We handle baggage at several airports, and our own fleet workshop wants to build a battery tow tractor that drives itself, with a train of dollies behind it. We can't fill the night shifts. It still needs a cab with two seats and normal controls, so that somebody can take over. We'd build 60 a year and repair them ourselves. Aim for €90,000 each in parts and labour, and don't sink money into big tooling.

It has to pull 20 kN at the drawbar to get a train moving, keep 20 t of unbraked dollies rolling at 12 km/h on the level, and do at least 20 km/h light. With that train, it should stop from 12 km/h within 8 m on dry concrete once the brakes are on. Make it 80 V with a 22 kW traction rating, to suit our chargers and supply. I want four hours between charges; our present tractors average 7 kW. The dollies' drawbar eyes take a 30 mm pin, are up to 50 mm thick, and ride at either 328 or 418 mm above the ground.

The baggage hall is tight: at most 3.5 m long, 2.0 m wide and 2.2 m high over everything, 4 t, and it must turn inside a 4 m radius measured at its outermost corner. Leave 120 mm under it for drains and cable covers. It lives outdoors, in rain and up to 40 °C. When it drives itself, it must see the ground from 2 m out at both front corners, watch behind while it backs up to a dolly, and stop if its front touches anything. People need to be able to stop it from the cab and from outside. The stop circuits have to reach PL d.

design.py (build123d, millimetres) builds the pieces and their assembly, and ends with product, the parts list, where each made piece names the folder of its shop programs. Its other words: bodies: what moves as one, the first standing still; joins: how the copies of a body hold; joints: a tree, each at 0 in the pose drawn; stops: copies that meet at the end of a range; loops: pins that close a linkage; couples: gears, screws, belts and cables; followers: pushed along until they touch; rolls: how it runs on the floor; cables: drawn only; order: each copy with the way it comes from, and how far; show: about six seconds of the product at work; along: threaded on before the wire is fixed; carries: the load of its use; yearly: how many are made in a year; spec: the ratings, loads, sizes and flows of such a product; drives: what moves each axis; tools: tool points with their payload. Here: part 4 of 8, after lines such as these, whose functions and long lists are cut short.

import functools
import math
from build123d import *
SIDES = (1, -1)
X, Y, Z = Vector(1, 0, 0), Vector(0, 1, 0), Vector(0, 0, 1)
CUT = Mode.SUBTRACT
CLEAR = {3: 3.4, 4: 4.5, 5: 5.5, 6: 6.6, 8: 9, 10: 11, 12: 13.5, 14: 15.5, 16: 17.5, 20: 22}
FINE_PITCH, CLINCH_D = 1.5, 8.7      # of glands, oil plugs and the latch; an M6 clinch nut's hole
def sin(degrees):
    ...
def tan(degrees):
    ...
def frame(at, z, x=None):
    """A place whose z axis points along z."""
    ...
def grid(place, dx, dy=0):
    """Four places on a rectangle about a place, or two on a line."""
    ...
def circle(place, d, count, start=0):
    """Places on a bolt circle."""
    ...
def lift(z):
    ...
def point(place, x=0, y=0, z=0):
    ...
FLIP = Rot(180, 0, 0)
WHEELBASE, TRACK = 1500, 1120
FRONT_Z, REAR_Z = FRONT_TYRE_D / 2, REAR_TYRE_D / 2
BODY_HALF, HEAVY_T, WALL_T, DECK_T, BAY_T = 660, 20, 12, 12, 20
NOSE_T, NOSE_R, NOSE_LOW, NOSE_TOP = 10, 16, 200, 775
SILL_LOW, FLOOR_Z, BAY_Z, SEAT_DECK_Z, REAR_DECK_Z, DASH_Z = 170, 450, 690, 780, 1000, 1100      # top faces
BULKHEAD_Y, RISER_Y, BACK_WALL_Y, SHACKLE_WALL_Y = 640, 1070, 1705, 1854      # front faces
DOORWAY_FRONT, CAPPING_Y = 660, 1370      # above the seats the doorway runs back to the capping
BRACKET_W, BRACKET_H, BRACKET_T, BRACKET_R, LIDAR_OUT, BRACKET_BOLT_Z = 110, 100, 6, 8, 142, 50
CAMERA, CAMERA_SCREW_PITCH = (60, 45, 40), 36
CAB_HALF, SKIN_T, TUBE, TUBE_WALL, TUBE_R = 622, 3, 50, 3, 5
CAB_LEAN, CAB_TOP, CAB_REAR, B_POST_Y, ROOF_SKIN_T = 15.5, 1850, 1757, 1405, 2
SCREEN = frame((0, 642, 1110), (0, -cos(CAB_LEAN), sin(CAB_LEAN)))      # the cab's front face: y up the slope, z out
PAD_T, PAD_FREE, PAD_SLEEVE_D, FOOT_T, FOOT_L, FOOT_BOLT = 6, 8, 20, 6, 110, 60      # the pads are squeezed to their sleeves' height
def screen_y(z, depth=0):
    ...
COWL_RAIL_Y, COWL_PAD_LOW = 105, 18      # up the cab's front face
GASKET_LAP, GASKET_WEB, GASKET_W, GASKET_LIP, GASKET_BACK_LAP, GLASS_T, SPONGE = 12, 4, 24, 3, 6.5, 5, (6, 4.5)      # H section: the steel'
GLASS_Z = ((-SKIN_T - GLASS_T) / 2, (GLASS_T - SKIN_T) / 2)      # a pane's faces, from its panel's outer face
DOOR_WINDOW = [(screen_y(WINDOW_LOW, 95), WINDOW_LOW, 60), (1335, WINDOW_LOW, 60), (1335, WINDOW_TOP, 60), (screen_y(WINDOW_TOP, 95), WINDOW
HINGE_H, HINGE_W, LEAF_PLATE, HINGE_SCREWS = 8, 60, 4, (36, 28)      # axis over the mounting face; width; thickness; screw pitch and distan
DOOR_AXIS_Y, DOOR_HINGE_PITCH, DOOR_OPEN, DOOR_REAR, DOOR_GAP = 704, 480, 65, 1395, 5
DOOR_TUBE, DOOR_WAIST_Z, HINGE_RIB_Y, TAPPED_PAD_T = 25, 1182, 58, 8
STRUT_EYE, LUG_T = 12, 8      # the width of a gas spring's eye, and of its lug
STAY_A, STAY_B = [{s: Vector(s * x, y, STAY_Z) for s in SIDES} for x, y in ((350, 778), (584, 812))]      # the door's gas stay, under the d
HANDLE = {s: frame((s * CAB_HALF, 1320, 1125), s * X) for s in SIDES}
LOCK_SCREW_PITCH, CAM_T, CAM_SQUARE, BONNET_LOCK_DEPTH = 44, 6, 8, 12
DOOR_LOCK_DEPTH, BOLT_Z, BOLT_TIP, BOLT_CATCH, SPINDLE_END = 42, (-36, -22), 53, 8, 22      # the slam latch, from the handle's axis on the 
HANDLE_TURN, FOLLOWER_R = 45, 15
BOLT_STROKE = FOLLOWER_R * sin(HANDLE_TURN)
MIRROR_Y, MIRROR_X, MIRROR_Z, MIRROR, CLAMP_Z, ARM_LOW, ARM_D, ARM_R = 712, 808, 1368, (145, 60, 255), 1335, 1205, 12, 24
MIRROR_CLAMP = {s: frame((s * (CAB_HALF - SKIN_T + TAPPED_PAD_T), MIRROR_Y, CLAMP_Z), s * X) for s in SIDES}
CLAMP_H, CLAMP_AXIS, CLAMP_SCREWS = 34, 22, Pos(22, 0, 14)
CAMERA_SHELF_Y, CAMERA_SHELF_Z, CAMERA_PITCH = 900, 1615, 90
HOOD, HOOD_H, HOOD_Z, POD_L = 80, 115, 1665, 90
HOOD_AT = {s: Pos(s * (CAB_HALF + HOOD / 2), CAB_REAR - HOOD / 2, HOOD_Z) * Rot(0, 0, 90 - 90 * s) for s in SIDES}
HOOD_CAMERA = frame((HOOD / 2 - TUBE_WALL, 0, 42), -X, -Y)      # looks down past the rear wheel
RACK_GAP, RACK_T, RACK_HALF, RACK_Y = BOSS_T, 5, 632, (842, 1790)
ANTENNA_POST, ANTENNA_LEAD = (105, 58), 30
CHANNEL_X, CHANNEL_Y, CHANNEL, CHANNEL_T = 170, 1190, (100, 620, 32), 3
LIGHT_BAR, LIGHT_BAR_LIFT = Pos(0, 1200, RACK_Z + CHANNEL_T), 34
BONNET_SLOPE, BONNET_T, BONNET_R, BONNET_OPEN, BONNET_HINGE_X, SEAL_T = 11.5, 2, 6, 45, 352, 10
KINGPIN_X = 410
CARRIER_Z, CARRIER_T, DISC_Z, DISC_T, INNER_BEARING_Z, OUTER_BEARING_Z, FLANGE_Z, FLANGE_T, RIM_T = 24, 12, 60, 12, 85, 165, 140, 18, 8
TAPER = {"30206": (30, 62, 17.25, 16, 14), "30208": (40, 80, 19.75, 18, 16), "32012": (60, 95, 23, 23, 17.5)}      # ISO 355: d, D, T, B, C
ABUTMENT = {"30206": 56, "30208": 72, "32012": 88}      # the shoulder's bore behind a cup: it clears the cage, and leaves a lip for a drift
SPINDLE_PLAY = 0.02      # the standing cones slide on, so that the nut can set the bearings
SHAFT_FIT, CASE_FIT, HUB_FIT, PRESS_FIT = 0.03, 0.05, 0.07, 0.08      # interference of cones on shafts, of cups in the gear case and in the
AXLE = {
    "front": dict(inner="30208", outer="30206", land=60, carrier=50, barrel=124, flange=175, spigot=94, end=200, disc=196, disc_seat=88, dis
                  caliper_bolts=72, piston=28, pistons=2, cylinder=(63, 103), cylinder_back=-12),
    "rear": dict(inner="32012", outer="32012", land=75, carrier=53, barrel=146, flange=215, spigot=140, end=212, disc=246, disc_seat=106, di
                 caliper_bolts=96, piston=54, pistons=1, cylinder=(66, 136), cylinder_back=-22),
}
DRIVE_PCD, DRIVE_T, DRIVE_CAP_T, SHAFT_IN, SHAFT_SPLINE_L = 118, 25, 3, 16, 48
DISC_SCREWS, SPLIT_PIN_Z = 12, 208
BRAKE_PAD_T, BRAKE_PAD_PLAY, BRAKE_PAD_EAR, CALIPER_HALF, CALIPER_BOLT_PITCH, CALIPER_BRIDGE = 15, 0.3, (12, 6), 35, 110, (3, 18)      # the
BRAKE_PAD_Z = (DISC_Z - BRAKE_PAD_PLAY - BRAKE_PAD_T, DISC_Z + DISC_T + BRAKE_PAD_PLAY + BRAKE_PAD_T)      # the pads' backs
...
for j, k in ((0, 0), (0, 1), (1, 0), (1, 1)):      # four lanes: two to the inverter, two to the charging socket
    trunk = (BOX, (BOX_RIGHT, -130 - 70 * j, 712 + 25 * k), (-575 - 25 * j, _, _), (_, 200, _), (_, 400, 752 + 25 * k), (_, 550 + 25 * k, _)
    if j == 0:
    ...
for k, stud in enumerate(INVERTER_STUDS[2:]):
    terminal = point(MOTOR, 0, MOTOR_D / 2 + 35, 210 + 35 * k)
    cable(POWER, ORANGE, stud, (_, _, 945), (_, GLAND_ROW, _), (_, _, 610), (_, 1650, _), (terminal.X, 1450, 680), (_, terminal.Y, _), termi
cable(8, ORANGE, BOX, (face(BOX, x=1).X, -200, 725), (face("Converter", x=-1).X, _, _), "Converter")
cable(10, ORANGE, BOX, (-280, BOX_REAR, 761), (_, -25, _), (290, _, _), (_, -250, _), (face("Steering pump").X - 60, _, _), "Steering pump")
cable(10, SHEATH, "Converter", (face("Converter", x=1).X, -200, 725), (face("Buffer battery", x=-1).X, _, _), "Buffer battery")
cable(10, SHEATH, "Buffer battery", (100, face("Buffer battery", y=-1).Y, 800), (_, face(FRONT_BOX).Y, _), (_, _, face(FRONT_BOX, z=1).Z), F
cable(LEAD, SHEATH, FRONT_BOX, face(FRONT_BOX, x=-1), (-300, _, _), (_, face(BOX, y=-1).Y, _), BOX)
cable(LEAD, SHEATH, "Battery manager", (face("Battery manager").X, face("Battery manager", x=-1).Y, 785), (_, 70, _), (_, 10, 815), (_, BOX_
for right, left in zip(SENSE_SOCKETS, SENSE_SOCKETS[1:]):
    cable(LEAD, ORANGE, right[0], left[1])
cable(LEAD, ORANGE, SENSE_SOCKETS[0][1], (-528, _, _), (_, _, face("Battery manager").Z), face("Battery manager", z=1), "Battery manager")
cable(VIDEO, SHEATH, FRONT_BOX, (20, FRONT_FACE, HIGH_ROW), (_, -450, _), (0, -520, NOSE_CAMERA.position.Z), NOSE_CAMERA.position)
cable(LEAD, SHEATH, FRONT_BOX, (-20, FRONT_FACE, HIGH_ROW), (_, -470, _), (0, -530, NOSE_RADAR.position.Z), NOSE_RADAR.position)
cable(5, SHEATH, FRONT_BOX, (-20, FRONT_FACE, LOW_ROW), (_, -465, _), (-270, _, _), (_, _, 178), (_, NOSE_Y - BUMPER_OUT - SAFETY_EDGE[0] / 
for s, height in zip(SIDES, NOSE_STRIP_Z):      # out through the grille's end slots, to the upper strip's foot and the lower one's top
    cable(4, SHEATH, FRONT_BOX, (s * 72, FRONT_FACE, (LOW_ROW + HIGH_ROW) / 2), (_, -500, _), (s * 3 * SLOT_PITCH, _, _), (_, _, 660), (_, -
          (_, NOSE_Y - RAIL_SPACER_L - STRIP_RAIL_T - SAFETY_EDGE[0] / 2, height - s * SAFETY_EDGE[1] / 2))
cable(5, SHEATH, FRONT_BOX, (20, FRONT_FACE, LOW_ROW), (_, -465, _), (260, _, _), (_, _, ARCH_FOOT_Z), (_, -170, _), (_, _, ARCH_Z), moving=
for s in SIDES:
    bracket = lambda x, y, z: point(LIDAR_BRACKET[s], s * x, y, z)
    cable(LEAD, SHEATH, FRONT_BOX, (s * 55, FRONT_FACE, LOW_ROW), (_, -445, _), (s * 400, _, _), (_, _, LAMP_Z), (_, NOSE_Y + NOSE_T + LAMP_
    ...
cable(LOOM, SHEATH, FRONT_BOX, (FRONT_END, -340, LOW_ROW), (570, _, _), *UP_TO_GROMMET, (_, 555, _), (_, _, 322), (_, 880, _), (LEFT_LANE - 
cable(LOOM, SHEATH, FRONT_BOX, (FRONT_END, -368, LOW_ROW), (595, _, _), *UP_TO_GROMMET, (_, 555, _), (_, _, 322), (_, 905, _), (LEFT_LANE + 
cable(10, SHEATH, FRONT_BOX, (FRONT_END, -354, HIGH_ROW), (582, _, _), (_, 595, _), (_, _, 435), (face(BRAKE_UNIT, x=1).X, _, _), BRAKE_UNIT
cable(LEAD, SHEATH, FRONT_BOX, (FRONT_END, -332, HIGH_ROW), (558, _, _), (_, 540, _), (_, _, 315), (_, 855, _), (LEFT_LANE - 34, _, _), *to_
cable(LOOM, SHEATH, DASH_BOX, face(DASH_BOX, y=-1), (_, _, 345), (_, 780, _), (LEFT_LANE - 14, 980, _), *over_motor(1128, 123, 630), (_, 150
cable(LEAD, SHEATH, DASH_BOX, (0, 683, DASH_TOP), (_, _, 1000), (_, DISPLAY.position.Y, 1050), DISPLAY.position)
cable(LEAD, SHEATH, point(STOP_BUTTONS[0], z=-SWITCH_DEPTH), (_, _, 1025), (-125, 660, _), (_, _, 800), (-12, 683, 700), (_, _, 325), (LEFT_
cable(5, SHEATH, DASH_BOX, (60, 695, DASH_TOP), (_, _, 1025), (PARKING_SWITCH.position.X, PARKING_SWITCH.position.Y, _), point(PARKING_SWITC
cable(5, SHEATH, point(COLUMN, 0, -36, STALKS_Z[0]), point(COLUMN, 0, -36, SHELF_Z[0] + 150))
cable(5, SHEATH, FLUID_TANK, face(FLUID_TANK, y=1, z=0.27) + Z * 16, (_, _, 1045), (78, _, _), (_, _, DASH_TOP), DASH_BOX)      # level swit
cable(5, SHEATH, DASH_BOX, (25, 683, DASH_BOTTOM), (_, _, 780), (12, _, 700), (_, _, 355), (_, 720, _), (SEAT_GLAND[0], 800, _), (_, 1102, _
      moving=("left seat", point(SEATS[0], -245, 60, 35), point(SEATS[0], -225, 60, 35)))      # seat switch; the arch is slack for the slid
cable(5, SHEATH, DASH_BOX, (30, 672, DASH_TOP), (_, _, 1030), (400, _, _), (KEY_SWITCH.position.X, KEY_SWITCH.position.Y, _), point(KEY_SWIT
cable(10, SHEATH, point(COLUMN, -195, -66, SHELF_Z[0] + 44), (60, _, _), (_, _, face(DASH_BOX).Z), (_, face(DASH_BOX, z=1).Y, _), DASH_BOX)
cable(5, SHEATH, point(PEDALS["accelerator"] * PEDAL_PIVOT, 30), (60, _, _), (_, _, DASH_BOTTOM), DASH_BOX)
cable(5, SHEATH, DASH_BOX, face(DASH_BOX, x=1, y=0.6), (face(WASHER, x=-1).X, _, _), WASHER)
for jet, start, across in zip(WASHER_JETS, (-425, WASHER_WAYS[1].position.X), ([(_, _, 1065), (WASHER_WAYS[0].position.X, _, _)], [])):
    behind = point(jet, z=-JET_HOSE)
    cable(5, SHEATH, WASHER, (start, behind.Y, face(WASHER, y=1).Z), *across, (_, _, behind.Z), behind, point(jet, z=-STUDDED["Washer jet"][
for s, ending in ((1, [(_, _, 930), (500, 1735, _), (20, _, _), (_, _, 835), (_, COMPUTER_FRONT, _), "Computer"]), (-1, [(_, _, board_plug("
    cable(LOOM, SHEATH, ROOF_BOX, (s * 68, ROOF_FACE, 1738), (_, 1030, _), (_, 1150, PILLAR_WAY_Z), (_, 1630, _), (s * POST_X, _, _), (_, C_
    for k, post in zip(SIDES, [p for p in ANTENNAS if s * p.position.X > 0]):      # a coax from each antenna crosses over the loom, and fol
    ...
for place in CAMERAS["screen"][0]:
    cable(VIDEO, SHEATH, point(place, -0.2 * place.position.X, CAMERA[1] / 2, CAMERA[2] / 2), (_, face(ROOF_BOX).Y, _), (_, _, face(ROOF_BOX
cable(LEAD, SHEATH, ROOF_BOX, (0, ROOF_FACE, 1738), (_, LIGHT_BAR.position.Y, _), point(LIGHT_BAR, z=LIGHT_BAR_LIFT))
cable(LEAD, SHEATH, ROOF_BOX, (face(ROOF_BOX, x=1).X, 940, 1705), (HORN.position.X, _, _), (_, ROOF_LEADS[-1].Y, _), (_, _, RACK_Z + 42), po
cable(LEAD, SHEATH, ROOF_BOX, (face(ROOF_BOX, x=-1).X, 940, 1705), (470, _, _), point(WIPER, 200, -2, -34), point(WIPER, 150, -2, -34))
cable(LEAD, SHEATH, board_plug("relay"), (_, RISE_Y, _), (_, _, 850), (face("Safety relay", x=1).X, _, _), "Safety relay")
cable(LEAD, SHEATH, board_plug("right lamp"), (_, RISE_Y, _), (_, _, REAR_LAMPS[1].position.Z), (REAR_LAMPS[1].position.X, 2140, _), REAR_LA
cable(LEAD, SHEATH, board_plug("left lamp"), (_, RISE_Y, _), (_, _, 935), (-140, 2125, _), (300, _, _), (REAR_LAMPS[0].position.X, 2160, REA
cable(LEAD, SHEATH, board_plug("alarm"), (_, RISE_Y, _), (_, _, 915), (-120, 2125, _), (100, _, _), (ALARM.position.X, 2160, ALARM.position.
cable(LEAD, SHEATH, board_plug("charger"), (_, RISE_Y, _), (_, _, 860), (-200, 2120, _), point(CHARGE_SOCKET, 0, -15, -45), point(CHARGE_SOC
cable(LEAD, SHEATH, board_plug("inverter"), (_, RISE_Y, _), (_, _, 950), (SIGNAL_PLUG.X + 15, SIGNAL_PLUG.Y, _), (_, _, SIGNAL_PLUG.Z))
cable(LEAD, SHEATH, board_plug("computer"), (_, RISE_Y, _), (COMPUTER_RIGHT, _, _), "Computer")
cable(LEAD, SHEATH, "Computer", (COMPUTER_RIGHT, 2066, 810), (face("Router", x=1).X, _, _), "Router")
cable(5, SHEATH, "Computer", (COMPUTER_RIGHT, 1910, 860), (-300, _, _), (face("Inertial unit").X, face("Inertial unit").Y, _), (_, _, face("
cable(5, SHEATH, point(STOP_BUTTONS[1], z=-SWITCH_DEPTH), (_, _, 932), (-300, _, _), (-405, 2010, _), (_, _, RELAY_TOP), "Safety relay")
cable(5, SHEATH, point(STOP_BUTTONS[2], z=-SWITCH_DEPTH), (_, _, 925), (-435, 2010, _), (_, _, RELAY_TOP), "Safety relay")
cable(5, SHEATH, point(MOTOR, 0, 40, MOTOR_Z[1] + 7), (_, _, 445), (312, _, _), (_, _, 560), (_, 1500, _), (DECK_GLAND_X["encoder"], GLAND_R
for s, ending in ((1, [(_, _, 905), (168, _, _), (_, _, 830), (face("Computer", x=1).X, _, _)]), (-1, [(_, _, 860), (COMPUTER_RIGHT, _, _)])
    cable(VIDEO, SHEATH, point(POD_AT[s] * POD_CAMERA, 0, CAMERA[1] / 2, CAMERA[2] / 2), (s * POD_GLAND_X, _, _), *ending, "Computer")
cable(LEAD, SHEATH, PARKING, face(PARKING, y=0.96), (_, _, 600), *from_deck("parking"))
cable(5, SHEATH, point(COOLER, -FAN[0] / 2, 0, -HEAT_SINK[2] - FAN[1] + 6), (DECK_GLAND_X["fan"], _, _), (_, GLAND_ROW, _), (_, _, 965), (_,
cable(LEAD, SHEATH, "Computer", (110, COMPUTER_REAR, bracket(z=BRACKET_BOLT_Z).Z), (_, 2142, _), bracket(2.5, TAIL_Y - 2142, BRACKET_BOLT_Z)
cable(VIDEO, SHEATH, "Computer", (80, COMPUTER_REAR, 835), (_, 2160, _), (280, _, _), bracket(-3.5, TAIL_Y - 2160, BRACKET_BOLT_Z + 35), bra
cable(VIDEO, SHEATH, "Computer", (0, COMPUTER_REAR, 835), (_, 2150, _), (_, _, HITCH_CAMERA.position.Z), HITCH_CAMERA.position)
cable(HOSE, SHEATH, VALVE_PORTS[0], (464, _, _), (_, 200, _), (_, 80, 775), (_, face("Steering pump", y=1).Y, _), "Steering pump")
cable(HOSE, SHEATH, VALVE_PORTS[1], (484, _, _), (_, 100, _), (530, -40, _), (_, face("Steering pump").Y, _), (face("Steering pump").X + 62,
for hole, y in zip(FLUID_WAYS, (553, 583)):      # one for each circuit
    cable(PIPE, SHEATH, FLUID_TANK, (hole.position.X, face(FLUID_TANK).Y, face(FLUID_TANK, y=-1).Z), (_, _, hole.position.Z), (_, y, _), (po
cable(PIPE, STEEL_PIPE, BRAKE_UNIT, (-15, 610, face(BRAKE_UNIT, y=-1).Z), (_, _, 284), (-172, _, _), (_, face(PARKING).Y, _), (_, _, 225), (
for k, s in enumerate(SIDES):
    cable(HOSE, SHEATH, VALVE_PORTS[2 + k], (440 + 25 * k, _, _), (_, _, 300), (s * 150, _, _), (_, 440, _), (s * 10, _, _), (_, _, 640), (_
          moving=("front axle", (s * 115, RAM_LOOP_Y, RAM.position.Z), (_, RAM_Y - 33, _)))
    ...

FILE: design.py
def make_camera_shelf():
    width = 2 * CAMERA_PITCH + CAMERA[0] + 20
    with BuildPart() as part:
        extrude(Plane.YZ.offset(-width / 2) * folded([(CAMERA_SHELF_Y - 66, CAMERA_SHELF_Z), (CAMERA_SHELF_Y + SKIN_T, CAMERA_SHELF_Z), (CAMERA_SHELF_Y + SKIN_T, CAB_TOP)], SKIN_T, 3), width)
        pierce(CLEAR[4], SCREWS["screen cameras"][1], SKIN_T)
        pierce(CLINCH_D, SCREWS["Roof junction box"][1], UNIT_FOOT + SKIN_T)
        pierce(LEAD_D, SHELF_WAYS, SKIN_T)
    return part.part


def make_camera_hood():
    with BuildPart() as part:
        extrude(box_section(HOOD), HOOD_H)
        pierce(CLEAR[4], grid(under(HOOD_CAMERA, TUBE_WALL), CAMERA_SCREW_PITCH), TUBE_WALL)
        pierce(LEAD_D, [frame((-HOOD / 2, s * (HOOD_AT[1].position.Y - HOOD_LEAD[0]), HOOD_LEAD[1] - HOOD_Z), -X) for s in SIDES], TUBE_WALL)
    return part.part


def make_hood_cap():
    with BuildPart() as part:
        block(HOOD, HOOD, (0, SKIN_T), TUBE_R)
    return part.part


def door_corners():
    """The door's outline (y, z, radius), a gap inside the doorway."""
    front, top, pillar = BULKHEAD_Y + WALL_T + TUBE + DOOR_GAP, CAB_TOP - TUBE - DOOR_GAP, SKIN_T + TUBE + DOOR_GAP
    (riser, jamb), (sill, seat, capping) = [y - DOOR_GAP for y in (RISER_Y, CAPPING_Y)], [z + DOOR_GAP for z in (FLOOR_Z, SEAT_DECK_Z, REAR_DECK_Z)]
    knee = SCREEN.position.Z + (front - screen_y(SCREEN.position.Z, pillar)) / tan(CAB_LEAN)
    return [(front, sill, 8), (riser, sill, 8), (riser, seat, 4), (jamb, seat, 8), (jamb, capping, 4), (DOOR_REAR, capping, 8), (DOOR_REAR, top, 8), (screen_y(top, pillar), top, 8), (front, knee, 0)]


def make_door():
    with BuildPart() as part:
        with BuildSketch(Plane.YZ):
            add(outline(*door_corners()))
            add(inset(DOOR_WINDOW, GASKET_LAP), mode=CUT)
            holes(CLEAR[6], spots(Plane.YZ, (1, "door hinge"), (1, "door lock")))
            holes(23, [Plane.YZ.to_local_coords(HANDLE[1].position)])
        extrude(amount=SKIN_T / 2, both=True)
    return part.part


def make_door_seal(s):
    """Runs round the door's edge, as sold; the doorway squeezes it by a quarter. It is trimmed where the door laps the post."""
    corners = door_corners()
    with BuildPart() as part:
        with BuildSketch(Plane.YZ):
            add(outline(*shifted(corners, [-DOOR_GAP / 0.75] * len(corners), True)))
            add(outline(*corners), mode=CUT)
        extrude(amount=-s * (SKIN_T + TUBE_R + 2))
        block((-s * SKIN_T, -s * TUBE), (B_POST_Y - TUBE / 2, CAB_REAR), (REAR_DECK_Z, CAB_TOP), mode=CUT)
    return part.part


def make_cowl_seal():
    """Sponge strip, as sold; the front panel's edge squeezes it by a third."""
    with BuildPart() as part:
        block(2 * (CAB_HALF - SKIN_T), (0, SPONGE[0]), (0, SPONGE[1]))
    return part.part


def make_cab_seal():
    """Sponge strip, as sold, under the quarter and rear panels."""
    side, front = CAB_HALF - SKIN_T, DOOR_REAR + DOOR_GAP + 1
    with BuildPart() as part:
        block(2 * (side + SPONGE[0]), (front, CAB_REAR + SPONGE[0]), (0, SPONGE[1]))
        block(2 * side, (front, CAB_REAR), (0, SPONGE[1]), mode=CUT)
    return part.part


def make_cowl_pad():
    """Behind the front panel, it ties a bonnet hinge to the cowl rail."""
    with BuildPart() as part:
        with BuildSketch():
            add(symmetric((HINGE_W / 2, COWL_PAD_LOW, 4), (HINGE_W / 2, COWL_RAIL_Y - TUBE / 2)))
            holes(6, [p - X * BONNET_HINGE_X for p in spots(Plane(SCREEN), "cowl hinges") if p.X > 0])
        extrude(amount=-TAPPED_PAD_T)
    return part.part


def make_hinge_pad():
    """Inside the door's skin, under a hinge leaf."""
    with BuildPart() as part:
        with BuildSketch():
            add(symmetric((HINGE_W / 2, 10, 4), (HINGE_W / 2, HINGE_RIB_Y - DOOR_TUBE / 2 - 1, 4)))
            holes(6, [p.position for p in grid(Pos(0, HINGE_SCREWS[1]), HINGE_SCREWS[0])])
        extrude(amount=-TAPPED_PAD_T)
    return part.part


def make_stay_lug():
    """Welded to the door's skin and rib."""
    skin, rib = CAB_HALF - SKIN_T - STAY_B[1].X, DOOR_AXIS_Y + HINGE_RIB_Y + DOOR_TUBE / 2 - STAY_B[1].Y
    with BuildPart() as part:
        with BuildSketch():
            add(outline((skin, rib), (skin - DOOR_TUBE, rib), (-15, -10, 12), (-15, 15, 14), (skin, 28)))
            holes(8, [(0, 0)])
        extrude(amount=LUG_T / 2, both=True)
    return part.part


def make_door_lock():
    """The slam latch's case, inside the door."""
    slide = (BOLT_Z[0] - 0.1, BOLT_Z[1] + 0.1)
    with BuildPart() as part:
        block((-40, 41), 64, (-DOOR_LOCK_DEPTH, -SKIN_T), 4)
        peg(22, (-SKIN_T, 10))
        pierce(12.1, [lift(10)], DOOR_LOCK_DEPTH + 10)
        block((-14 - BOLT_STROKE, 34), 52.2, slide, mode=CUT)
        block((34, 41), 24.2, slide, mode=CUT)
        threads("Door lock")
    return part.part


def make_door_bolt():
    """The striker pushes its ramp back as the door shuts."""
    inner, outer = BOLT_Z
    with BuildPart() as part:
        block((-14, 34), 52, BOLT_Z)
        block((-6, 28), 43, BOLT_Z, mode=CUT)
        extrude(Plane.XZ * outline((34, outer), (BOLT_TIP, outer), (BOLT_TIP, outer - 1), (BOLT_TIP - 11, inner), (34, inner)), 12, both=True)
    return part.part


def make_door_spindle():
    """With the inside lever, and the follower that draws the bolt."""
    with BuildPart() as part:
        peg(12, (-DOOR_LOCK_DEPTH - 1, 10.1))
        block(CAM_SQUARE, CAM_SQUARE, (10.1, SPINDLE_END))
        extrude(lift(BOLT_Z[0] + 1) * belt((0, -FOLLOWER_R, 6), (0, FOLLOWER_R, 6)), BOLT_Z[1] - BOLT_Z[0] - 2)
        block((-95, 12), 22, (-DOOR_LOCK_DEPTH - 10, -DOOR_LOCK_DEPTH - 0.1), 8)
        threads("Door spindle")
    return part.part


def make_striker():
    """Welded to the post; the outer tooth catches a door that isn't quite shut."""
    post, tip, root, catch = B_POST_Y - TUBE / 2 - HANDLE[1].position.Y, BOLT_TIP - BOLT_CATCH, BOLT_TIP + 1, BOLT_Z[1] + 0.5
    with BuildPart() as part:
        with BuildSketch(Plane.XZ):
            add(outline((post, -4), (tip, -4, 2), (tip, -8.5), (root, -8.5), (root, -11), (tip, catch + 1), (tip, catch), (root, catch), (root, -46), (post, -46)))
        extrude(amount=CAM_T / 2, both=True)
    return part.part


def make_door_handle():
    with BuildPart() as part:
        peg(26, (10.2, 24))
        block((-105, 13), 20, (24, 36), 8)
        block(CAM_SQUARE + 0.1, CAM_SQUARE + 0.1, (10.2, SPINDLE_END), mode=CUT)
        peg(CLEAR[6], (SPINDLE_END, 36), mode=CUT)
        peg(12, (SPINDLE_END + 3, 36), mode=CUT)
    return part.part


def make_gasket(window):
    """H section: one groove takes the panel's edge, the other the pane's; its filler strip locks the lips. The panel's outer face is z = 0."""
    (inner, outer), back, front = GLASS_Z, GLASS_Z[0] - GASKET_LIP, GLASS_Z[1] + GASKET_LIP
    with BuildPart() as part:
        extrude(inset(window, 0), front)
        extrude(inset(window, GASKET_LAP + 0.2), -SKIN_T)
        extrude(lift(back) * inset(window, GASKET_LAP - GASKET_BACK_LAP), -SKIN_T - back)
        extrude(lift(inner) * inset(window, GASKET_LAP + GASKET_WEB), outer - inner, mode=CUT)
        extrude(lift(back) * inset(window, GASKET_W), front - back, mode=CUT)
    return part.part


def make_pane(window):
    with BuildPart() as part:
        extrude(lift(GLASS_Z[0]) * inset(window, GASKET_LAP + GASKET_WEB + 0.2), GLASS_T)
    return part.part


def make_mirror_pad():
    with BuildPart() as part:
        block((-13, 36), 80, (-TAPPED_PAD_T, 0), 6)
        pierce(6, grid(Pos(CLAMP_SCREWS.position.X, 0), 0, 44), TAPPED_PAD_T)
    return part.part


def make_mirror_clamp():
    with BuildPart() as part:
        block((-13, 13), 80, (0, CLAMP_H), 6)
        block((0, 36), 70, (0, CLAMP_SCREWS.position.Z), 6)
        peg(ARM_D, (-40, 40), [lift(CLAMP_AXIS) * ACROSS_Y], CUT)
        pierce(CLEAR[6], grid(CLAMP_SCREWS, 0, 44), 20)
    return part.part


ARM_SPAN = MIRROR_X - point(MIRROR_CLAMP[1], z=CLAMP_AXIS).X
ARM_LINE = [(-ARM_SPAN, 0, CLAMP_Z + 40), (-ARM_SPAN, 0, ARM_LOW), (0, 0, ARM_LOW), (0, 0, MIRROR_Z - 60)]


def make_mirror_arm():
    with BuildPart() as part:
        bent_bar(ARM_LINE, ARM_R, disc(ARM_D))
    return part.part


def make_mirror():
    width, depth, height = MIRROR
    with BuildPart() as part:
        block(width, height, (-depth / 2 + 8, depth / 2 + 8), 42, at=frame((0, 0, 0), -Y))
        fillet(part.faces().sort_by(Axis.Y)[0].edges(), 28)
        block(width - 16, height - 16, (-depth / 2 + 8, -depth / 2 + 14), 34, at=frame((0, 0, 0), -Y), mode=CUT)
        peg(ARM_D, (-height / 2, -60), mode=CUT)
    return part.part


def make_mirror_glass():
    width, depth, height = MIRROR
    with BuildPart() as part:
        block(width - 20, height - 20, (-depth / 2 + 11, -depth / 2 + 14), 32, at=frame((0, 0, 0), -Y))
    return part.part


def make_wiper_motor():
    with BuildPart() as part:
        block(96, 70, (-48, -SKIN_T), 12)
        peg(56, (48, 150), [Pos(0, -2, -34) * ACROSS_X])
        peg(20, (-SKIN_T, 16))
        pierce(10.1, [lift(16)], 46)
        peg(30.2, (-36, -28), mode=CUT)
        threads("Wiper motor")
    return part.part


def make_wiper_shaft():
    with BuildPart() as part:
        peg(30, (-35.9, -28.1))
        peg(10, (-28.1, 32))
    return part.part


def make_wiper_arm():
    """Arm and 350 mm blade, parked along the top of the screen; the blade stays on the glass through its sweep."""
    tip = Pos(-280, -113)
    with BuildPart() as part:
        extrude(lift(20) * belt((0, 0, 14), (tip.position.X, tip.position.Y, 5)), 10)
        block(350, 7, (GLASS_Z[1] + 0.05, 13), at=tip * Rot(0, 0, 6))
        block(180, 9, (13, 20), at=tip * Rot(0, 0, 6))
        pierce(10, [lift(30)], 10)
    return part.part


def make_washer_jet():
    with BuildPart() as part:
        revolve(Plane.XZ * outline((0, 0), (11, 0), (11, 11, 8), (0, 11)), Axis.Z)
        threads("Washer jet")
    return part.part


# ================================================================ roof rack
def make_rack():
    with BuildPart() as part:
        with BuildSketch():
            add(symmetric((RACK_HALF, RACK_Y[0], 12), (RACK_HALF, RACK_Y[1], 12)))
            holes(CLEAR[6], spots(Plane.XY, "horn"))
            holes(CLINCH_D, spots(Plane.XY, "rack nuts"))
            holes(CLEAR[8], spots(Plane.XY, "rack", "light bar"))
            holes(CLEAR[16], spots(Plane.XY, "antennas"))
            holes(LEAD_D, ROOF_LEADS)
        extrude(amount=RACK_T)
    return part.part


def make_rack_boss():
    with BuildPart() as part:
        revolve(profile((8, 0), (30, 0, 0.5), (30, RACK_GAP, 0.5), (8, RACK_GAP)), Axis.Z)
    return part.part


def make_roof_grommet():
    with BuildPart() as part:
        revolve(profile((6, -ROOF_SKIN_T), (LEAD_D, -ROOF_SKIN_T), (LEAD_D, 0), (24, 0), (20, RACK_GAP), (LEAD_D, RACK_GAP), (LEAD_D, RACK_GAP + RACK_T, 1), (6, RACK_GAP + RACK_T)), Axis.Z)
    return part.part


def make_nose_grommet():
    with BuildPart() as part:
        revolve(profile((12, -BRACKET_T - NOSE_T), (NOSE_WAY_D, -BRACKET_T - NOSE_T, 1), (NOSE_WAY_D, 0), (24, 0), (24, 3, 1), (12, 3, 1)), Axis.Z)
    return part.part


def make_lead_grommet():
    with BuildPart() as part:
        revolve(profile((7, -6), (LEAD_D, -6, 1), (LEAD_D, 0), (19, 0), (19, 2, 1), (7, 2, 1)), Axis.Z)
    return part.part

def make_pillar_grommet():
    """Lines the way through the cab's foot, its pad and the deck."""
    with BuildPart() as part:
        revolve(profile((PILLAR_WAY_D - 8, -DECK_T, 1), (PILLAR_WAY_D, -DECK_T, 1), (PILLAR_WAY_D, PAD_T + FOOT_T, 2), (PILLAR_WAY_D - 8, PAD_T + FOOT_T, 1)), Axis.Z)
    return part.part


def make_ring_grommet(d, t):
    """Lines a hole in a plate that is t thick."""
    with BuildPart() as part:
        revolve(profile((d - 6, -t), (d, -t, 1), (d, 0), (d + 8, 0), (d + 8, 2, 1), (d - 6, 2)), Axis.Z)
    return part.part


def make_membrane_grommet(name):
    """A blind grommet, pierced for each cable and hose that passes."""
    _plate, place, d, t = GROMMETS[name]
    with BuildPart() as part:
        add(make_ring_grommet(d, t))
        peg(d, (0, 2))
        for one in CABLES:
            run = [Plane(place).to_local_coords(Vector(mark[1])) for mark in one["through"]]
            passes = [a + (b - a) * (a.Z / (a.Z - b.Z)) for a, b in zip(run, run[1:]) if a.Z * b.Z < 0]
            for p in passes:
                if p.length < d / 2:
                    peg(one["d"] + 0.5, (0, 2), [Pos(p.X, p.Y)], CUT)
    return part.part


def make_channel():
    width, length, height = CHANNEL
    with BuildPart() as part:
        extrude(Plane.XZ.offset(-length / 2) * folded([(-width / 2, height), (-width / 2, 0), (width / 2, 0), (width / 2, height)], CHANNEL_T, 4), length)
        pierce(CLEAR[6], grid(lift(CHANNEL_T), 0, length - 60), CHANNEL_T)
        pierce(CLEAR[8], grid(Pos(0, LIGHT_BAR.position.Y - CHANNEL_Y, CHANNEL_T), 0, 100), CHANNEL_T)
    return part.part


def make_antenna_post():
    d, h = ANTENNA_POST
    with BuildPart() as part:
        revolve(profile((CLEAR[16], 0), (d, 0, 1), (d, h, 5), (CLEAR[16], h)), Axis.Z)
        pierce(CLEAR[8], [Pos(0, ANTENNA_LEAD, h)], h)
    return part.part


def make_antenna():
    with BuildPart() as part:
        revolve(Plane.XZ * outline((0, 0), (42, 0), (42, 18), (74, 22, 2), (74, 32, 6), (35, 46, 90), (0, 46)), Axis.Z)
        threads("Antenna")
    return part.part


def make_light_bar():
    """The grey middle, with the base and its two feet."""
    with BuildPart() as part:
        block(1000, 170, (LIGHT_BAR_LIFT, LIGHT_BAR_LIFT + 8), 60)
        block(490, 170, (LIGHT_BAR_LIFT + 8, LIGHT_BAR_LIFT + 66))
        fillet(part.faces().sort_by(Axis.Z)[-1].edges().filter_by(Axis.X), 18)
        for s in SIDES:
            block(60, 140, (0, LIGHT_BAR_LIFT), 8, at=Pos(s * CHANNEL_X, 0))
        add([Rot(0, 0, turn) * make_light_bar_lens() for turn in (0, 180)], mode=CUT)
        threads("Light bar")
    return part.part


def make_light_bar_lens():
    """Its lip sits in the base."""
    with BuildPart() as part:
        extrude(lift(LIGHT_BAR_LIFT + 8) * outline((245, -85), (500, -85, 60), (500, 85, 60), (245, 85)), 58)
        fillet(part.faces().sort_by(Axis.Z)[-1].edges().sort_by(Axis.X)[1:], 18)
        block((265, 455), 120, (LIGHT_BAR_LIFT + 5, LIGHT_BAR_LIFT + 8))
        block((260, 460), 130, (LIGHT_BAR_LIFT + 2, LIGHT_BAR_LIFT + 5))
    return part.part


def make_horn():
    with BuildPart() as part:
        axis = frame((0, 0, 42), -Y)
        revolve(axis * profile((0, -90), (66, -90, 10), (66, 5), (74, 35), (118, 72), (118, 77), (110, 77), (60, 36), (36, 30), (30, 60), (0, 64)), Axis((0, 0, 42), Y))
        block(54, (12, 50), (0, 22), 4)
        threads("Horn")
    return part.part


# ================================================================ front axle
def beam_plate(*front):
    end = KINGPIN_X + BEAM_HALF_W
    add(symmetric(*front, (end, -BEAM_HALF_W, BEAM_HALF_W), (end, BEAM_HALF_W, BEAM_HALF_W)))
    holes(SLEEVE_OD + 0.3, [(s * KINGPIN_X, 0) for s in SIDES])


def make_beam_top():
    with BuildPart() as part:
        with BuildSketch():
            beam_plate()
        extrude(amount=HEAVY_T)
    return part.part


def make_beam_bottom():
    """Its tongue carries the steering cylinder."""
    with BuildPart() as part:
        with BuildSketch():
            beam_plate((160, RAM_Y - 50, 25), (215, -BEAM_HALF_W, 30))
            holes(CLEAR[12], spots(Plane.XY, "ram"))
            holes(24, [(0, 0)])      # a grease gun reaches the centre pin's nipple
        extrude(amount=-HEAVY_T)
    return part.part


def make_beam_web(front):
    """The front one carries the lock stops."""
    with BuildPart() as part:
        with BuildSketch(Plane.XZ):
            Rectangle(2 * WEB_HALF, BEAM_GAP)
            holes(SLEEVE_OD + 0.3, [(0, 0)])
            if front:
                holes(12, [(s * LOCK_STOP_X, 0) for s in SIDES])
        extrude(amount=WALL_T / 2, both=True)
    return part.part


def make_kingpin_boss():
    with BuildPart() as part:
        revolve(profile((BUSH_D, 0, 1), (SLEEVE_OD, 0, 1), (SLEEVE_OD, HEAVY_T), (BOSS_D, HEAVY_T, 0.5), (BOSS_D, BOSS_H, 1), (BUSH_D, BOSS_H, 0.5)), Axis.Z)
        tap(5, grid(lift(BOSS_H), SENSOR_PITCH), 10)
        pierce(6, [NIPPLE], BOSS_D / 2 - 10, 1)
    return part.part


def make_pivot_sleeve():
    """Its bushes stand 142 apart, to bear the brakes' torque and a kerb's blow on one wheel."""
    (front, rear), seat = PIVOT, BUSH_L + 1
    with BuildPart() as part:
        revolve(profile((BUSH_D, front, 1), (SLEEVE_OD, front, 1), (SLEEVE_OD, rear, 1), (BUSH_D, rear, 1), (BUSH_D, rear - seat), (PIVOT_BORE, rear - seat), (PIVOT_BORE, front + seat), (BUSH_D, front + seat)), Axis.Z)
        pierce(6, [CENTRE_NIPPLE], SLEEVE_OD / 2 - 10, 1)
    return part.part


def make_bush():
    """Pressed in; its flange takes the thrust, and grease reaches the pin through its wall."""
    with BuildPart() as part:
        revolve(profile((KINGPIN_D + 0.15, -BUSH_FLANGE, 0.5), (SLEEVE_OD - 1, -BUSH_FLANGE, 0.5), (SLEEVE_OD - 1, 0), (BUSH_D + PRESS_FIT, 0), (BUSH_D + PRESS_FIT, BUSH_L, 1), (KINGPIN_D + 0.15, BUSH_L, 0.5)), Axis.Z)
        pierce(4, [NIPPLE], BOSS_D / 2 - 10)
    return part.part


def make_kingpin():
    with BuildPart() as part:
        revolve(profile((0, -KINGPIN_HALF), (KINGPIN_D + 0.03, -KINGPIN_HALF, 1.5), (KINGPIN_D + 0.03, KINGPIN_HALF, 1.5), (0, KINGPIN_HALF)), Axis.Z)
    return part.part


def make_centre_pin():
    (head, face), d = CHEEK_FACES, KINGPIN_D - 0.02
    with BuildPart() as part:
        revolve(profile((0, head - 6), (40, head - 6, 1), (40, head, 0.5), (d, head), (d, face - 1, 1), (21.6, face - 1), (21.6, face + 3), (24, face + 3), (24, face + 32, 1.2), (0, face + 32)), Axis.Z)
    return part.part


def make_knuckle():
    """Head, seal land, two bearing seats and the M24 x 1.5 thread in one piece."""
    a = AXLE["front"]
    inner, outer = TAPER[a["inner"]][0] - SPINDLE_PLAY, TAPER[a["outer"]][0] - SPINDLE_PLAY
    with BuildPart() as part:
        revolve(profile(
            (0, -KNUCKLE_BACK), (KNUCKLE_D, -KNUCKLE_BACK, 3), (KNUCKLE_D, CARRIER_Z, 1), (a["land"], CARRIER_Z), (a["land"], INNER_BEARING_Z, 1), (inner, INNER_BEARING_Z), (inner, 108, 1),
            (37, 108), (37, 160, 1), (outer, 160), (outer, 180, 1), (21.6, 180), (21.6, 184), (24, 184), (24, 216, 1.2), (0, 216)), Axis.Z)
        for s in SIDES:
            block(KNUCKLE_D, (s * KNUCKLE_H / 2, s * KNUCKLE_D), (-40, 40), mode=CUT)
        peg(KINGPIN_D, (-KNUCKLE_H, KNUCKLE_H), [ACROSS_Y], CUT)
        pierce(10, [frame((KNUCKLE_D / 2, 0, 0), X)], KNUCKLE_D / 2, 1)
        peg(CLEAR[5], (-20, 20), [lift(SPLIT_PIN_Z) * ACROSS_Y], CUT)
    return part.part


def make_steering_arm():
    """Its leg lies on the knuckle's turned back face; its heel meets the stop screw squarely at full lock."""
    def at_lock(x, y, *radius):
        p = Vector(x - KINGPIN_X, y).rotate(Axis.Z, OUTER_LOCK)
        return (p.Y, p.X, *radius)

    root, (ahead, out), boss = -KNUCKLE_D / 2, ARM_EYE, 22
    past_web, tip = WEB_HALF + 7, LOCK_STOP_X - 18
    with BuildPart() as part:
        with BuildSketch(Plane.XZ):
            add(outline((root, 22), (root, -KNUCKLE_BACK), (-10, -KNUCKLE_BACK), (-10, -KNUCKLE_BACK - 22, 6),
                        at_lock(past_web, -22, 15), at_lock(past_web, LOCK_STOP_Y, 10), at_lock(tip, LOCK_STOP_Y, 4), at_lock(tip, LOCK_STOP_Y - 30, 12),
                        (-ahead - boss, out + boss, boss), (16 - ahead, out + boss, boss), (root - 15, 22, 20)))
            holes(BALL_STUD_D, [(-ahead, out)])
        extrude(amount=ARM_T / 2, both=True)
    return part.part


def make_ball_socket():
    """The axial joint's housing, screwed into the cylinder's rod."""
    back = RAM_ROD_HALF - RAM_BALL_X
    with BuildPart() as part:
        hexagon(32, (back, back + 8))
        revolve(profile((0, back + 8), (40, back + 8, 1), (40, 9, 4), (25, 9), (22, 5), (0, 5)), Axis.Z)
        Sphere(BALL_D / 2 + 0.05, mode=CUT)
        threads("Ball socket")
    return part.part


def make_track_rod():
    """Turned by its hexagon, it screws in or out of the rod end and sets the toe."""
    shoulder = STUDDED["Track rod"][1][0].position.X
    with BuildPart() as part:
        Sphere(BALL_D / 2, rotation=(0, 90, 0))
        revolve(ACROSS_X * profile((0, 5), (15, 5), (15, 22), (19, 30), (19, shoulder, 1), (0, shoulder)), Axis.X)
        hexagon(19, (shoulder - 30, shoulder - 10), at=ACROSS_X)
        threads("Track rod")
    return part.part


def make_socket_boot():
    with BuildPart() as part:
        revolve(ACROSS_X * profile((44, -2), (47, -2), (44, 14), (22, 34), (22, 40), (19, 40), (19, 33), (41, 13)), Axis.X)
    return part.part


def make_rod_end():
    with BuildPart() as part:
        revolve(profile((26, -12), (40, -12, 2), (40, 17, 4), (0, 17), (0, -7), (20, -7)), Axis.Z)
        peg(23, (-ROD_END_L, -15), [ACROSS_X])
        Sphere(BALL_D / 2 + 0.05, mode=CUT)
        threads("Rod end")
    return part.part


def make_ball_stud():
    seat = ARM_T / 2 - BALL_Z
    with BuildPart() as part:
        Sphere(BALL_D / 2)
        revolve(profile((0, seat - ARM_T + 2), (BALL_STUD_D - 0.02, seat - ARM_T + 2, 0.5), (BALL_STUD_D - 0.02, seat), (30, seat), (30, seat + 4), (22, seat + 4), (16, -9), (0, -9)), Axis.Z)
        threads("Ball stud")
    return part.part


def make_rod_end_boot():
    collar = ARM_T / 2 - BALL_Z + 4
    with BuildPart() as part:
        revolve(profile((22.4, collar), (32, collar), (37, collar + 4), (35, -12), (31, -12), (32, collar + 4), (29, collar + 2), (22.4, collar + 2)), Axis.Z)
    return part.part


def make_steering_cylinder():
    with BuildPart() as part:
        peg(62, (-RAM_HALF, RAM_HALF), [ACROSS_X])
        for s in SIDES:
            block((s * (RAM_HALF - 40), s * RAM_HALF), 66, (-BALL_Z - BEAM_GAP / 2, 33))
        peg(50.1, (-RAM_TRAVEL - 20, RAM_TRAVEL + 20), [ACROSS_X], CUT)
        peg(30.1, (-RAM_HALF, RAM_HALF), [ACROSS_X], CUT)
        threads("Steering cylinder")
    return part.part


def make_steering_rod():
    with BuildPart() as part:
        peg(30, (-RAM_ROD_HALF, RAM_ROD_HALF), [ACROSS_X])
        peg(50, (-20, 20), [ACROSS_X])
        threads("Steering rod")
    return part.part


def make_angle_sensor():
    with BuildPart() as part:
        peg(BOSS_D - 2, (0, 4))
        peg(40, (4, 22))
        pierce(CLEAR[5], grid(lift(4), SENSOR_PITCH), 4)
    return part.part


def make_saddle():
    half, side = SADDLE[0] / 2, SADDLE[1] / 2
    with BuildPart() as part:
        with BuildSketch():
            add(symmetric((half, -side, 15), (half, side, 15), (90, CHEEK_FACES[1] + 12, 15)))
            holes(12, spots(Plane.XY, (1, "front spring"), (-1, "front spring")))
            holes(CUSHION_NECK_D, spots(Plane.XY, "damper feet"))
            holes(CENTRE_BOLT_D + 0.5, [SPRING_AT["front", s].position for s in SIDES])
            holes(8, [(s * BUFFER_X, 0) for s in SIDES])
        extrude(amount=-HEAVY_T)
    return part.part


def make_saddle_cheek():
    with BuildPart() as part:
        with BuildSketch(Plane.XZ):
            add(symmetric((32, -40, 36), (80, SADDLE_Z - HEAVY_T - FRONT_Z)))
            holes(KINGPIN_D, [(0, 0)])
        extrude(amount=HEAVY_T / 2, both=True)
    return part.part


def make_rubber_buffer(name, height):
    with BuildPart() as part:
        peg(BUFFER[0], (0, height))
        threads(name)
    return part.part


def make_damper():
    with BuildPart() as part:
        revolve(profile((0, -STEM_L), (DAMPER_STEM_D, -STEM_L), (DAMPER_STEM_D, CUSHION_H), (50, CUSHION_H, 4), (50, 160, 4), (16.1, 160), (16.1, 145), (40.1, 145), (40.1, 22), (0, 22)), Axis.Z)
        threads("Damper")
    return part.part


def make_damper_rod():
    collar, end = DAMPER_L - CUSHION_H, DAMPER_L + STEM_L
    with BuildPart() as part:
        revolve(profile((0, 80), (40, 80), (40, 95), (16, 95), (16, collar - 4), (44, collar - 4), (44, collar), (DAMPER_STEM_D, collar), (DAMPER_STEM_D, end), (0, end)), Axis.Z)
        threads("Damper rod")
    return part.part


def make_damper_cushion():
    """One on each face of the plate lets the stem tilt; drawn as the nut squeezes it, down to the stem's shoulder."""
    with BuildPart() as part:
        revolve(profile((DAMPER_STEM_D, -6), (CUSHION_NECK_D, -6, 1), (CUSHION_NECK_D, 0), (CUSHION_D, 0, 2), (CUSHION_D, CUSHION_H, 2), (DAMPER_STEM_D, CUSHION_H)), Axis.Z)
    return part.part


def make_grease_nipple():
    with BuildPart() as part:
        hexagon(7, (0, 4))
        peg(6, (4, 11))
        threads("Grease nipple")
    return part.part


# ================================================================ springs
def make_leaf_spring(end):
    """A pack of leaves, flat under the clamp, with an eye and a rubber bush at each end."""
    v, flat, eye = SPRING[end], SPRING_FLAT, 12
    top, rise = v["leaves"] * LEAF_T, v["eye"] - v["seat"]
    wrap = 2 * math.degrees(math.atan((rise - top - eye) / (SPRING_HALF - flat)))
    radius = (SPRING_HALF - flat) / sin(wrap) + eye
    with BuildPart() as part:
        block(SPRING_W, 2 * flat, (0, top))
        peg(CENTRE_BOLT_D, (-8, top + 8))      # the centre bolt locates the seat below and the clamp above
        for s in SIDES:
            for k in range(v["leaves"]):
                root = Plane((0, s * flat, top - (k + 0.5) * LEAF_T), x_dir=X, z_dir=s * Y) * symmetric((SPRING_W / 2, -LEAF_T / 2), (SPRING_W / 2, LEAF_T / 2))
                add(Solid.revolve(root, wrap * (1 - 0.8 * k / v["leaves"]), Axis((0, s * flat, top + radius), s * X)))
        eyes = [Pos(0, s * SPRING_HALF, rise) * ACROSS_X for s in SIDES]
        peg(2 * (eye + LEAF_T) + 1, (-SPRING_W / 2, SPRING_W / 2), eyes)
        peg(16.2, (-SPRING_W, SPRING_W), eyes, CUT)
    return part.part


def make_hanger(reach):
    with BuildPart() as part:
        with BuildSketch():
            add(symmetric((27, -27, 26), (38, reach)))
            holes(16.5, [(0, 0)])
        extrude(amount=HANGER_T / 2, both=True)
    return part.part


def make_front_hanger():
    return make_hanger(BAY_Z - BAY_T - SPRING["front"]["eye"])


def make_rear_hanger():
    return make_hanger(WHEELBASE - SPRING_HALF - RISER_Y - WALL_T)


def make_shackle():
    with BuildPart() as part:
        with BuildSketch():
            add(belt((0, 0, 20), (0, SHACKLE_L, 20)))
            holes(16.2, [(0, 0), (0, SHACKLE_L)])
        extrude(amount=SHACKLE_T / 2, both=True)
    return part.part


BOSS_HALF = SPRING_W / 2 - 2


def make_shackle_boss():
    with BuildPart() as part:
        revolve(profile((SHACKLE_BUSH_D, -BOSS_HALF, 1), (SHACKLE_BOSS_D, -BOSS_HALF, 1), (SHACKLE_BOSS_D, BOSS_HALF, 1), (SHACKLE_BUSH_D, BOSS_HALF, 1)), Axis.Z)
    return part.part


def make_shackle_bush():
    """The bolt clamps its inner sleeve; the rubber twists as the shackle swings."""
    with BuildPart() as part:
        peg(SHACKLE_BUSH_D + PRESS_FIT, (-BOSS_HALF, BOSS_HALF))
        peg(23, (-SPRING_W / 2, SPRING_W / 2))
        peg(16.2, (-SPRING_W, SPRING_W), mode=CUT)
    return part.part


def make_spring_clamp():
    with BuildPart() as part:
        with BuildSketch():
            RectangleRounded(CLAMP_PITCH[0] + 40, CLAMP_PITCH[1] + 40, 15)
            holes(CLEAR[12], [p.position for p in grid(Pos(), *CLAMP_PITCH)])
            holes(CENTRE_BOLT_D + 0.3, [(0, 0)])
        extrude(amount=CLAMP_T)
    return part.part


def make_spring_perch():
    with BuildPart() as part:
        with BuildSketch():
            add(symmetric((52, 10), (70, SPRING["rear"]["seat"] - SPRING_SEAT_T - REAR_Z)))
            holes(AXLE_TUBE_D, [(0, 0)])
        extrude(amount=PERCH_T / 2, both=True)
    return part.part


def make_spring_seat():
    """Welded across two perches; the spring's centre bolt keeps the axle from walking."""
    with BuildPart() as part:
        with BuildSketch():
            RectangleRounded(SPRING_W, 2 * SPRING_FLAT, 4)
            holes(CENTRE_BOLT_D + 0.3, [(0, 0)])
        extrude(amount=-SPRING_SEAT_T)
    return part.part


def make_bump_pad():
    """Over the rear spindle; it meets the rubber buffer before the leaves can take a set."""
    with BuildPart() as part:
        block(*BUMP_PAD[:2], (0, BUMP_PAD[2]), 8)
    return part.part


U_HALF, U_TOP = CLAMP_PITCH[1] / 2, CLAMP_AT["rear", 1].position.Z + CLAMP_T + 22 - REAR_Z
U_LINE = [(0, -U_HALF, U_TOP), (0, -U_HALF, -U_HALF), (0, U_HALF, -U_HALF), (0, U_HALF, U_TOP)]


def make_u_bolt():
    with BuildPart() as part:
        bent_bar(U_LINE, U_HALF, disc(12))
    return part.part

# ================================================================ hubs, brakes and wheels
def make_hub(end):
    a = AXLE[end]
    (_, inner, inner_t, *_), (_, outer, *_) = TAPER[a["inner"]], TAPER[a["outer"]]
    face, seat, waist, shoulder = DISC_Z + DISC_T, INNER_BEARING_Z + inner_t, ABUTMENT[a["outer"]], ABUTMENT[a["inner"]]
    with BuildPart() as part:
        revolve(profile(
            (inner - HUB_FIT, face - 6, 1), (a["disc_seat"] - 0.1, face - 6, 0.5), (a["disc_seat"] - 0.1, face), (a["barrel"], face, 1), (a["barrel"], FLANGE_Z), (a["flange"], FLANGE_Z, 1),
            (a["flange"], FLANGE_Z + FLANGE_T, 1), (a["spigot"] - 0.2, FLANGE_Z + FLANGE_T), (a["spigot"] - 0.2, a["end"], 1), (outer - HUB_FIT, a["end"], 1),
            (outer - HUB_FIT, OUTER_BEARING_Z), (waist, OUTER_BEARING_Z), (waist, seat), (inner - HUB_FIT, seat)), Axis.Z)
        if shoulder > waist:
            peg(shoulder, (seat, OUTER_BEARING_Z - 10), mode=CUT)
        tap(8, circle(lift(face) * FLIP, a["disc_pcd"], DISC_SCREWS), 16)
        pierce(a["wheel_thread"], circle(lift(FLANGE_Z + FLANGE_T), a["wheel_pcd"], a["wheel_bolts"]), FLANGE_T)
        if end == "rear":
            tap(10, circle(lift(a["end"]), DRIVE_PCD, 8), 20)
            dowel_holes(DOWEL_HOLE_D, dowels(DRIVE_PCD, a["end"]), DOWEL_IN + 0.5)
    return part.part


def make_brake_disc(end):
    a = AXLE[end]
    with BuildPart() as part:
        revolve(profile((a["disc_seat"], DISC_Z, 0.5), (a["disc"], DISC_Z, 1), (a["disc"], DISC_Z + DISC_T, 1), (a["disc_seat"], DISC_Z + DISC_T, 0.5)), Axis.Z)
        pierce(CLEAR[8], circle(lift(DISC_Z) * FLIP, a["disc_pcd"], DISC_SCREWS), DISC_T)
    return part.part


def make_caliper_carrier(end):
    """A fork: its ears take the anchor's bolts, and the caliper's cylinder slides between them."""
    a = AXLE[end]
    back, half, reach, ear = a["land"] / 2 + 15, a["carrier"], a["caliper_bolts"] + CARRIER_EAR, CALIPER_BOLT_PITCH / 2 + CARRIER_EAR
    throat, window = a["cylinder"][0] - 3, CALIPER_HALF + 3
    side = [(-back, half, back - 1), (42, half, 6), (reach - 32, ear, 12), (reach, ear, CARRIER_EAR - 1), (reach, window, 6), (throat, window, (a["cylinder"][1] - a["cylinder"][0]) / 2 + 1)]
    with BuildPart() as part:
        with BuildSketch(Plane.XY.offset(CARRIER_Z)):
            add(outline(*side, *[(x, -y, r) for x, y, r in side[::-1]]))
            holes(a["land"] + 0.3, [(0, 0)])
            holes(CLEAR[16], [p.position for p in caliper_bolts(end)])
        extrude(amount=CARRIER_T)
    return part.part


def brake_sector(inner, outer, half, z):
    """A part of a ring about the hub, between two radii, to half on each side of the caliper's middle."""
    ring = Face(Wire.make_circle(outer), [Wire.make_circle(inner)])
    extrude(lift(z[0]) * (ring & outline((0, -half), (outer + 1, -half), (outer + 1, half), (0, half))).face(), z[1] - z[0], dir=Z)


def pad_ring(end):
    return AXLE[end]["barrel"] / 2 + 5, AXLE[end]["disc"] / 2


def make_brake_anchor(end):
    """The caliper's fixed part: two legs straddle the disc and take the pads' drag; each has a bolt's thread and a guide pin's bore."""
    (inner, r), face, tie = pad_ring(end), CARRIER_Z + CARRIER_T, BRAKE_PAD_Z[1] + FINGER_T + 3
    half, slot = CALIPER_BOLT_PITCH / 2 + 15, (DISC_Z - 3, DISC_Z + DISC_T + 3)
    with BuildPart() as part:
        brake_sector(inner, r + CALIPER_BRIDGE[1], half, (face, tie + 10))
        block((0, AXLE[end]["caliper_bolts"] - 16), 2 * half, (face, tie + 10), mode=CUT)
        peg(20, (CARRIER_Z - 2, slot[0]), guide_pins(end))
        block((0, 2 * r), 2 * CALIPER_HALF + 0.6, (face, tie), mode=CUT)
        block(BRAKE_PAD_EAR[0] + 0.2, 2 * (CALIPER_HALF + BRAKE_PAD_EAR[1]) + 0.2, (face, tie), at=Pos(cylinder_axis(end), 0), mode=CUT)
        peg(2 * (r + CALIPER_BRIDGE[0]), slot, mode=CUT)
        peg(GUIDE_PIN_D + 0.1, (CARRIER_Z - 2, slot[0] - 2), guide_pins(end), CUT)
        threads(end.title() + " anchor")
    return part.part


def make_caliper(end):
    """The sliding part, with new pads: cylinder and pistons inboard, a bridge over the disc, fingers outboard. It slides inward on its two pins as the outer pad wears."""
    a, (inner, r), axis = AXLE[end], pad_ring(end), cylinder_axis(end)
    back, mouth, end_z = a["cylinder_back"], BRAKE_PAD_Z[0] - 3, BRAKE_PAD_Z[1] + FINGER_T
    ears = (CARRIER_Z - 18, CARRIER_Z - 6)
    with BuildPart() as part:
        block(a["cylinder"], 2 * CALIPER_HALF, (back, mouth), (a["cylinder"][1] - a["cylinder"][0]) / 2 - 1)
        peg(a["piston"], (mouth, BRAKE_PAD_Z[0]), grid(Pos(axis, 0), 0, (a["piston"] + 4) * (a["pistons"] - 1)))
        brake_sector(r - 14, r + CALIPER_BRIDGE[1], CALIPER_HALF - 1, (ears[0] - 2, mouth - 1))
        brake_sector(r + CALIPER_BRIDGE[0], r + CALIPER_BRIDGE[1], CALIPER_HALF - 1, (mouth - 1, BRAKE_PAD_Z[1]))
        brake_sector(inner + 2, r + CALIPER_BRIDGE[1], CALIPER_HALF - 1, (BRAKE_PAD_Z[1], end_z))
        block((inner - 10, r - 6), 20, (BRAKE_PAD_Z[1], end_z), 8, mode=CUT)      # between the fingers
        for pin in guide_pins(end):
            extrude(lift(ears[0]) * belt((r - 2, pin.position.Y / 2.5, 10), (pin.position.X, pin.position.Y, 11)), ears[1] - ears[0], dir=Z)
        peg(GUIDE_PIN_D, (ears[1], DISC_Z - 7), guide_pins(end))
        if end == "rear":      # the parking brake's shaft and lever
            peg(24, (back - 2, back), [Pos(axis, 0)])
            extrude(lift(back - 10) * belt((axis, 0, 16), (axis + PARKING_LEVER, 0, 9)), 8, dir=Z)
    return part.part


def make_brake_pad(end):
    """The ears of its backing plate slide in the anchor's grooves."""
    with BuildPart() as part:
        brake_sector(*pad_ring(end), CALIPER_HALF + 0.2, (0, BRAKE_PAD_T))
        block(BRAKE_PAD_EAR[0], 2 * (CALIPER_HALF + BRAKE_PAD_EAR[1]), (0, 5), at=Pos(cylinder_axis(end), 0))
    return part.part


def make_brake_union():
    """The steel pipe ends in its face, and the hose leaves below."""
    with BuildPart() as part:
        block(UNION, UNION, (0, UNION), 2)
        threads("Brake union")
    return part.part


def race(number, z):
    """A taper roller bearing's raceway diameter, z from the cone's back face."""
    d, outside, width, _, cup = TAPER[number]
    return d + (outside - d) * (0.68 + 0.2 * (width - z) / cup)


def make_cone(number):
    d, _, width, ring, cup = TAPER[number]
    start, end = width - cup, width - 3
    with BuildPart() as part:
        revolve(profile((d, 0, 1), (d + 14, 0), (d + 14, start), (race(number, start) - 0.08, start), (race(number, end) - 0.08, end), (d + 8, end), (d + 8, ring), (d, ring, 0.5)), Axis.Z)
    return part.part


def make_cup(number):
    _, outside, width, _, cup = TAPER[number]
    with BuildPart() as part:
        revolve(profile((race(number, width - cup), width - cup), (outside, width - cup, 0.4), (outside, width, 1), (race(number, width), width)), Axis.Z)
    return part.part
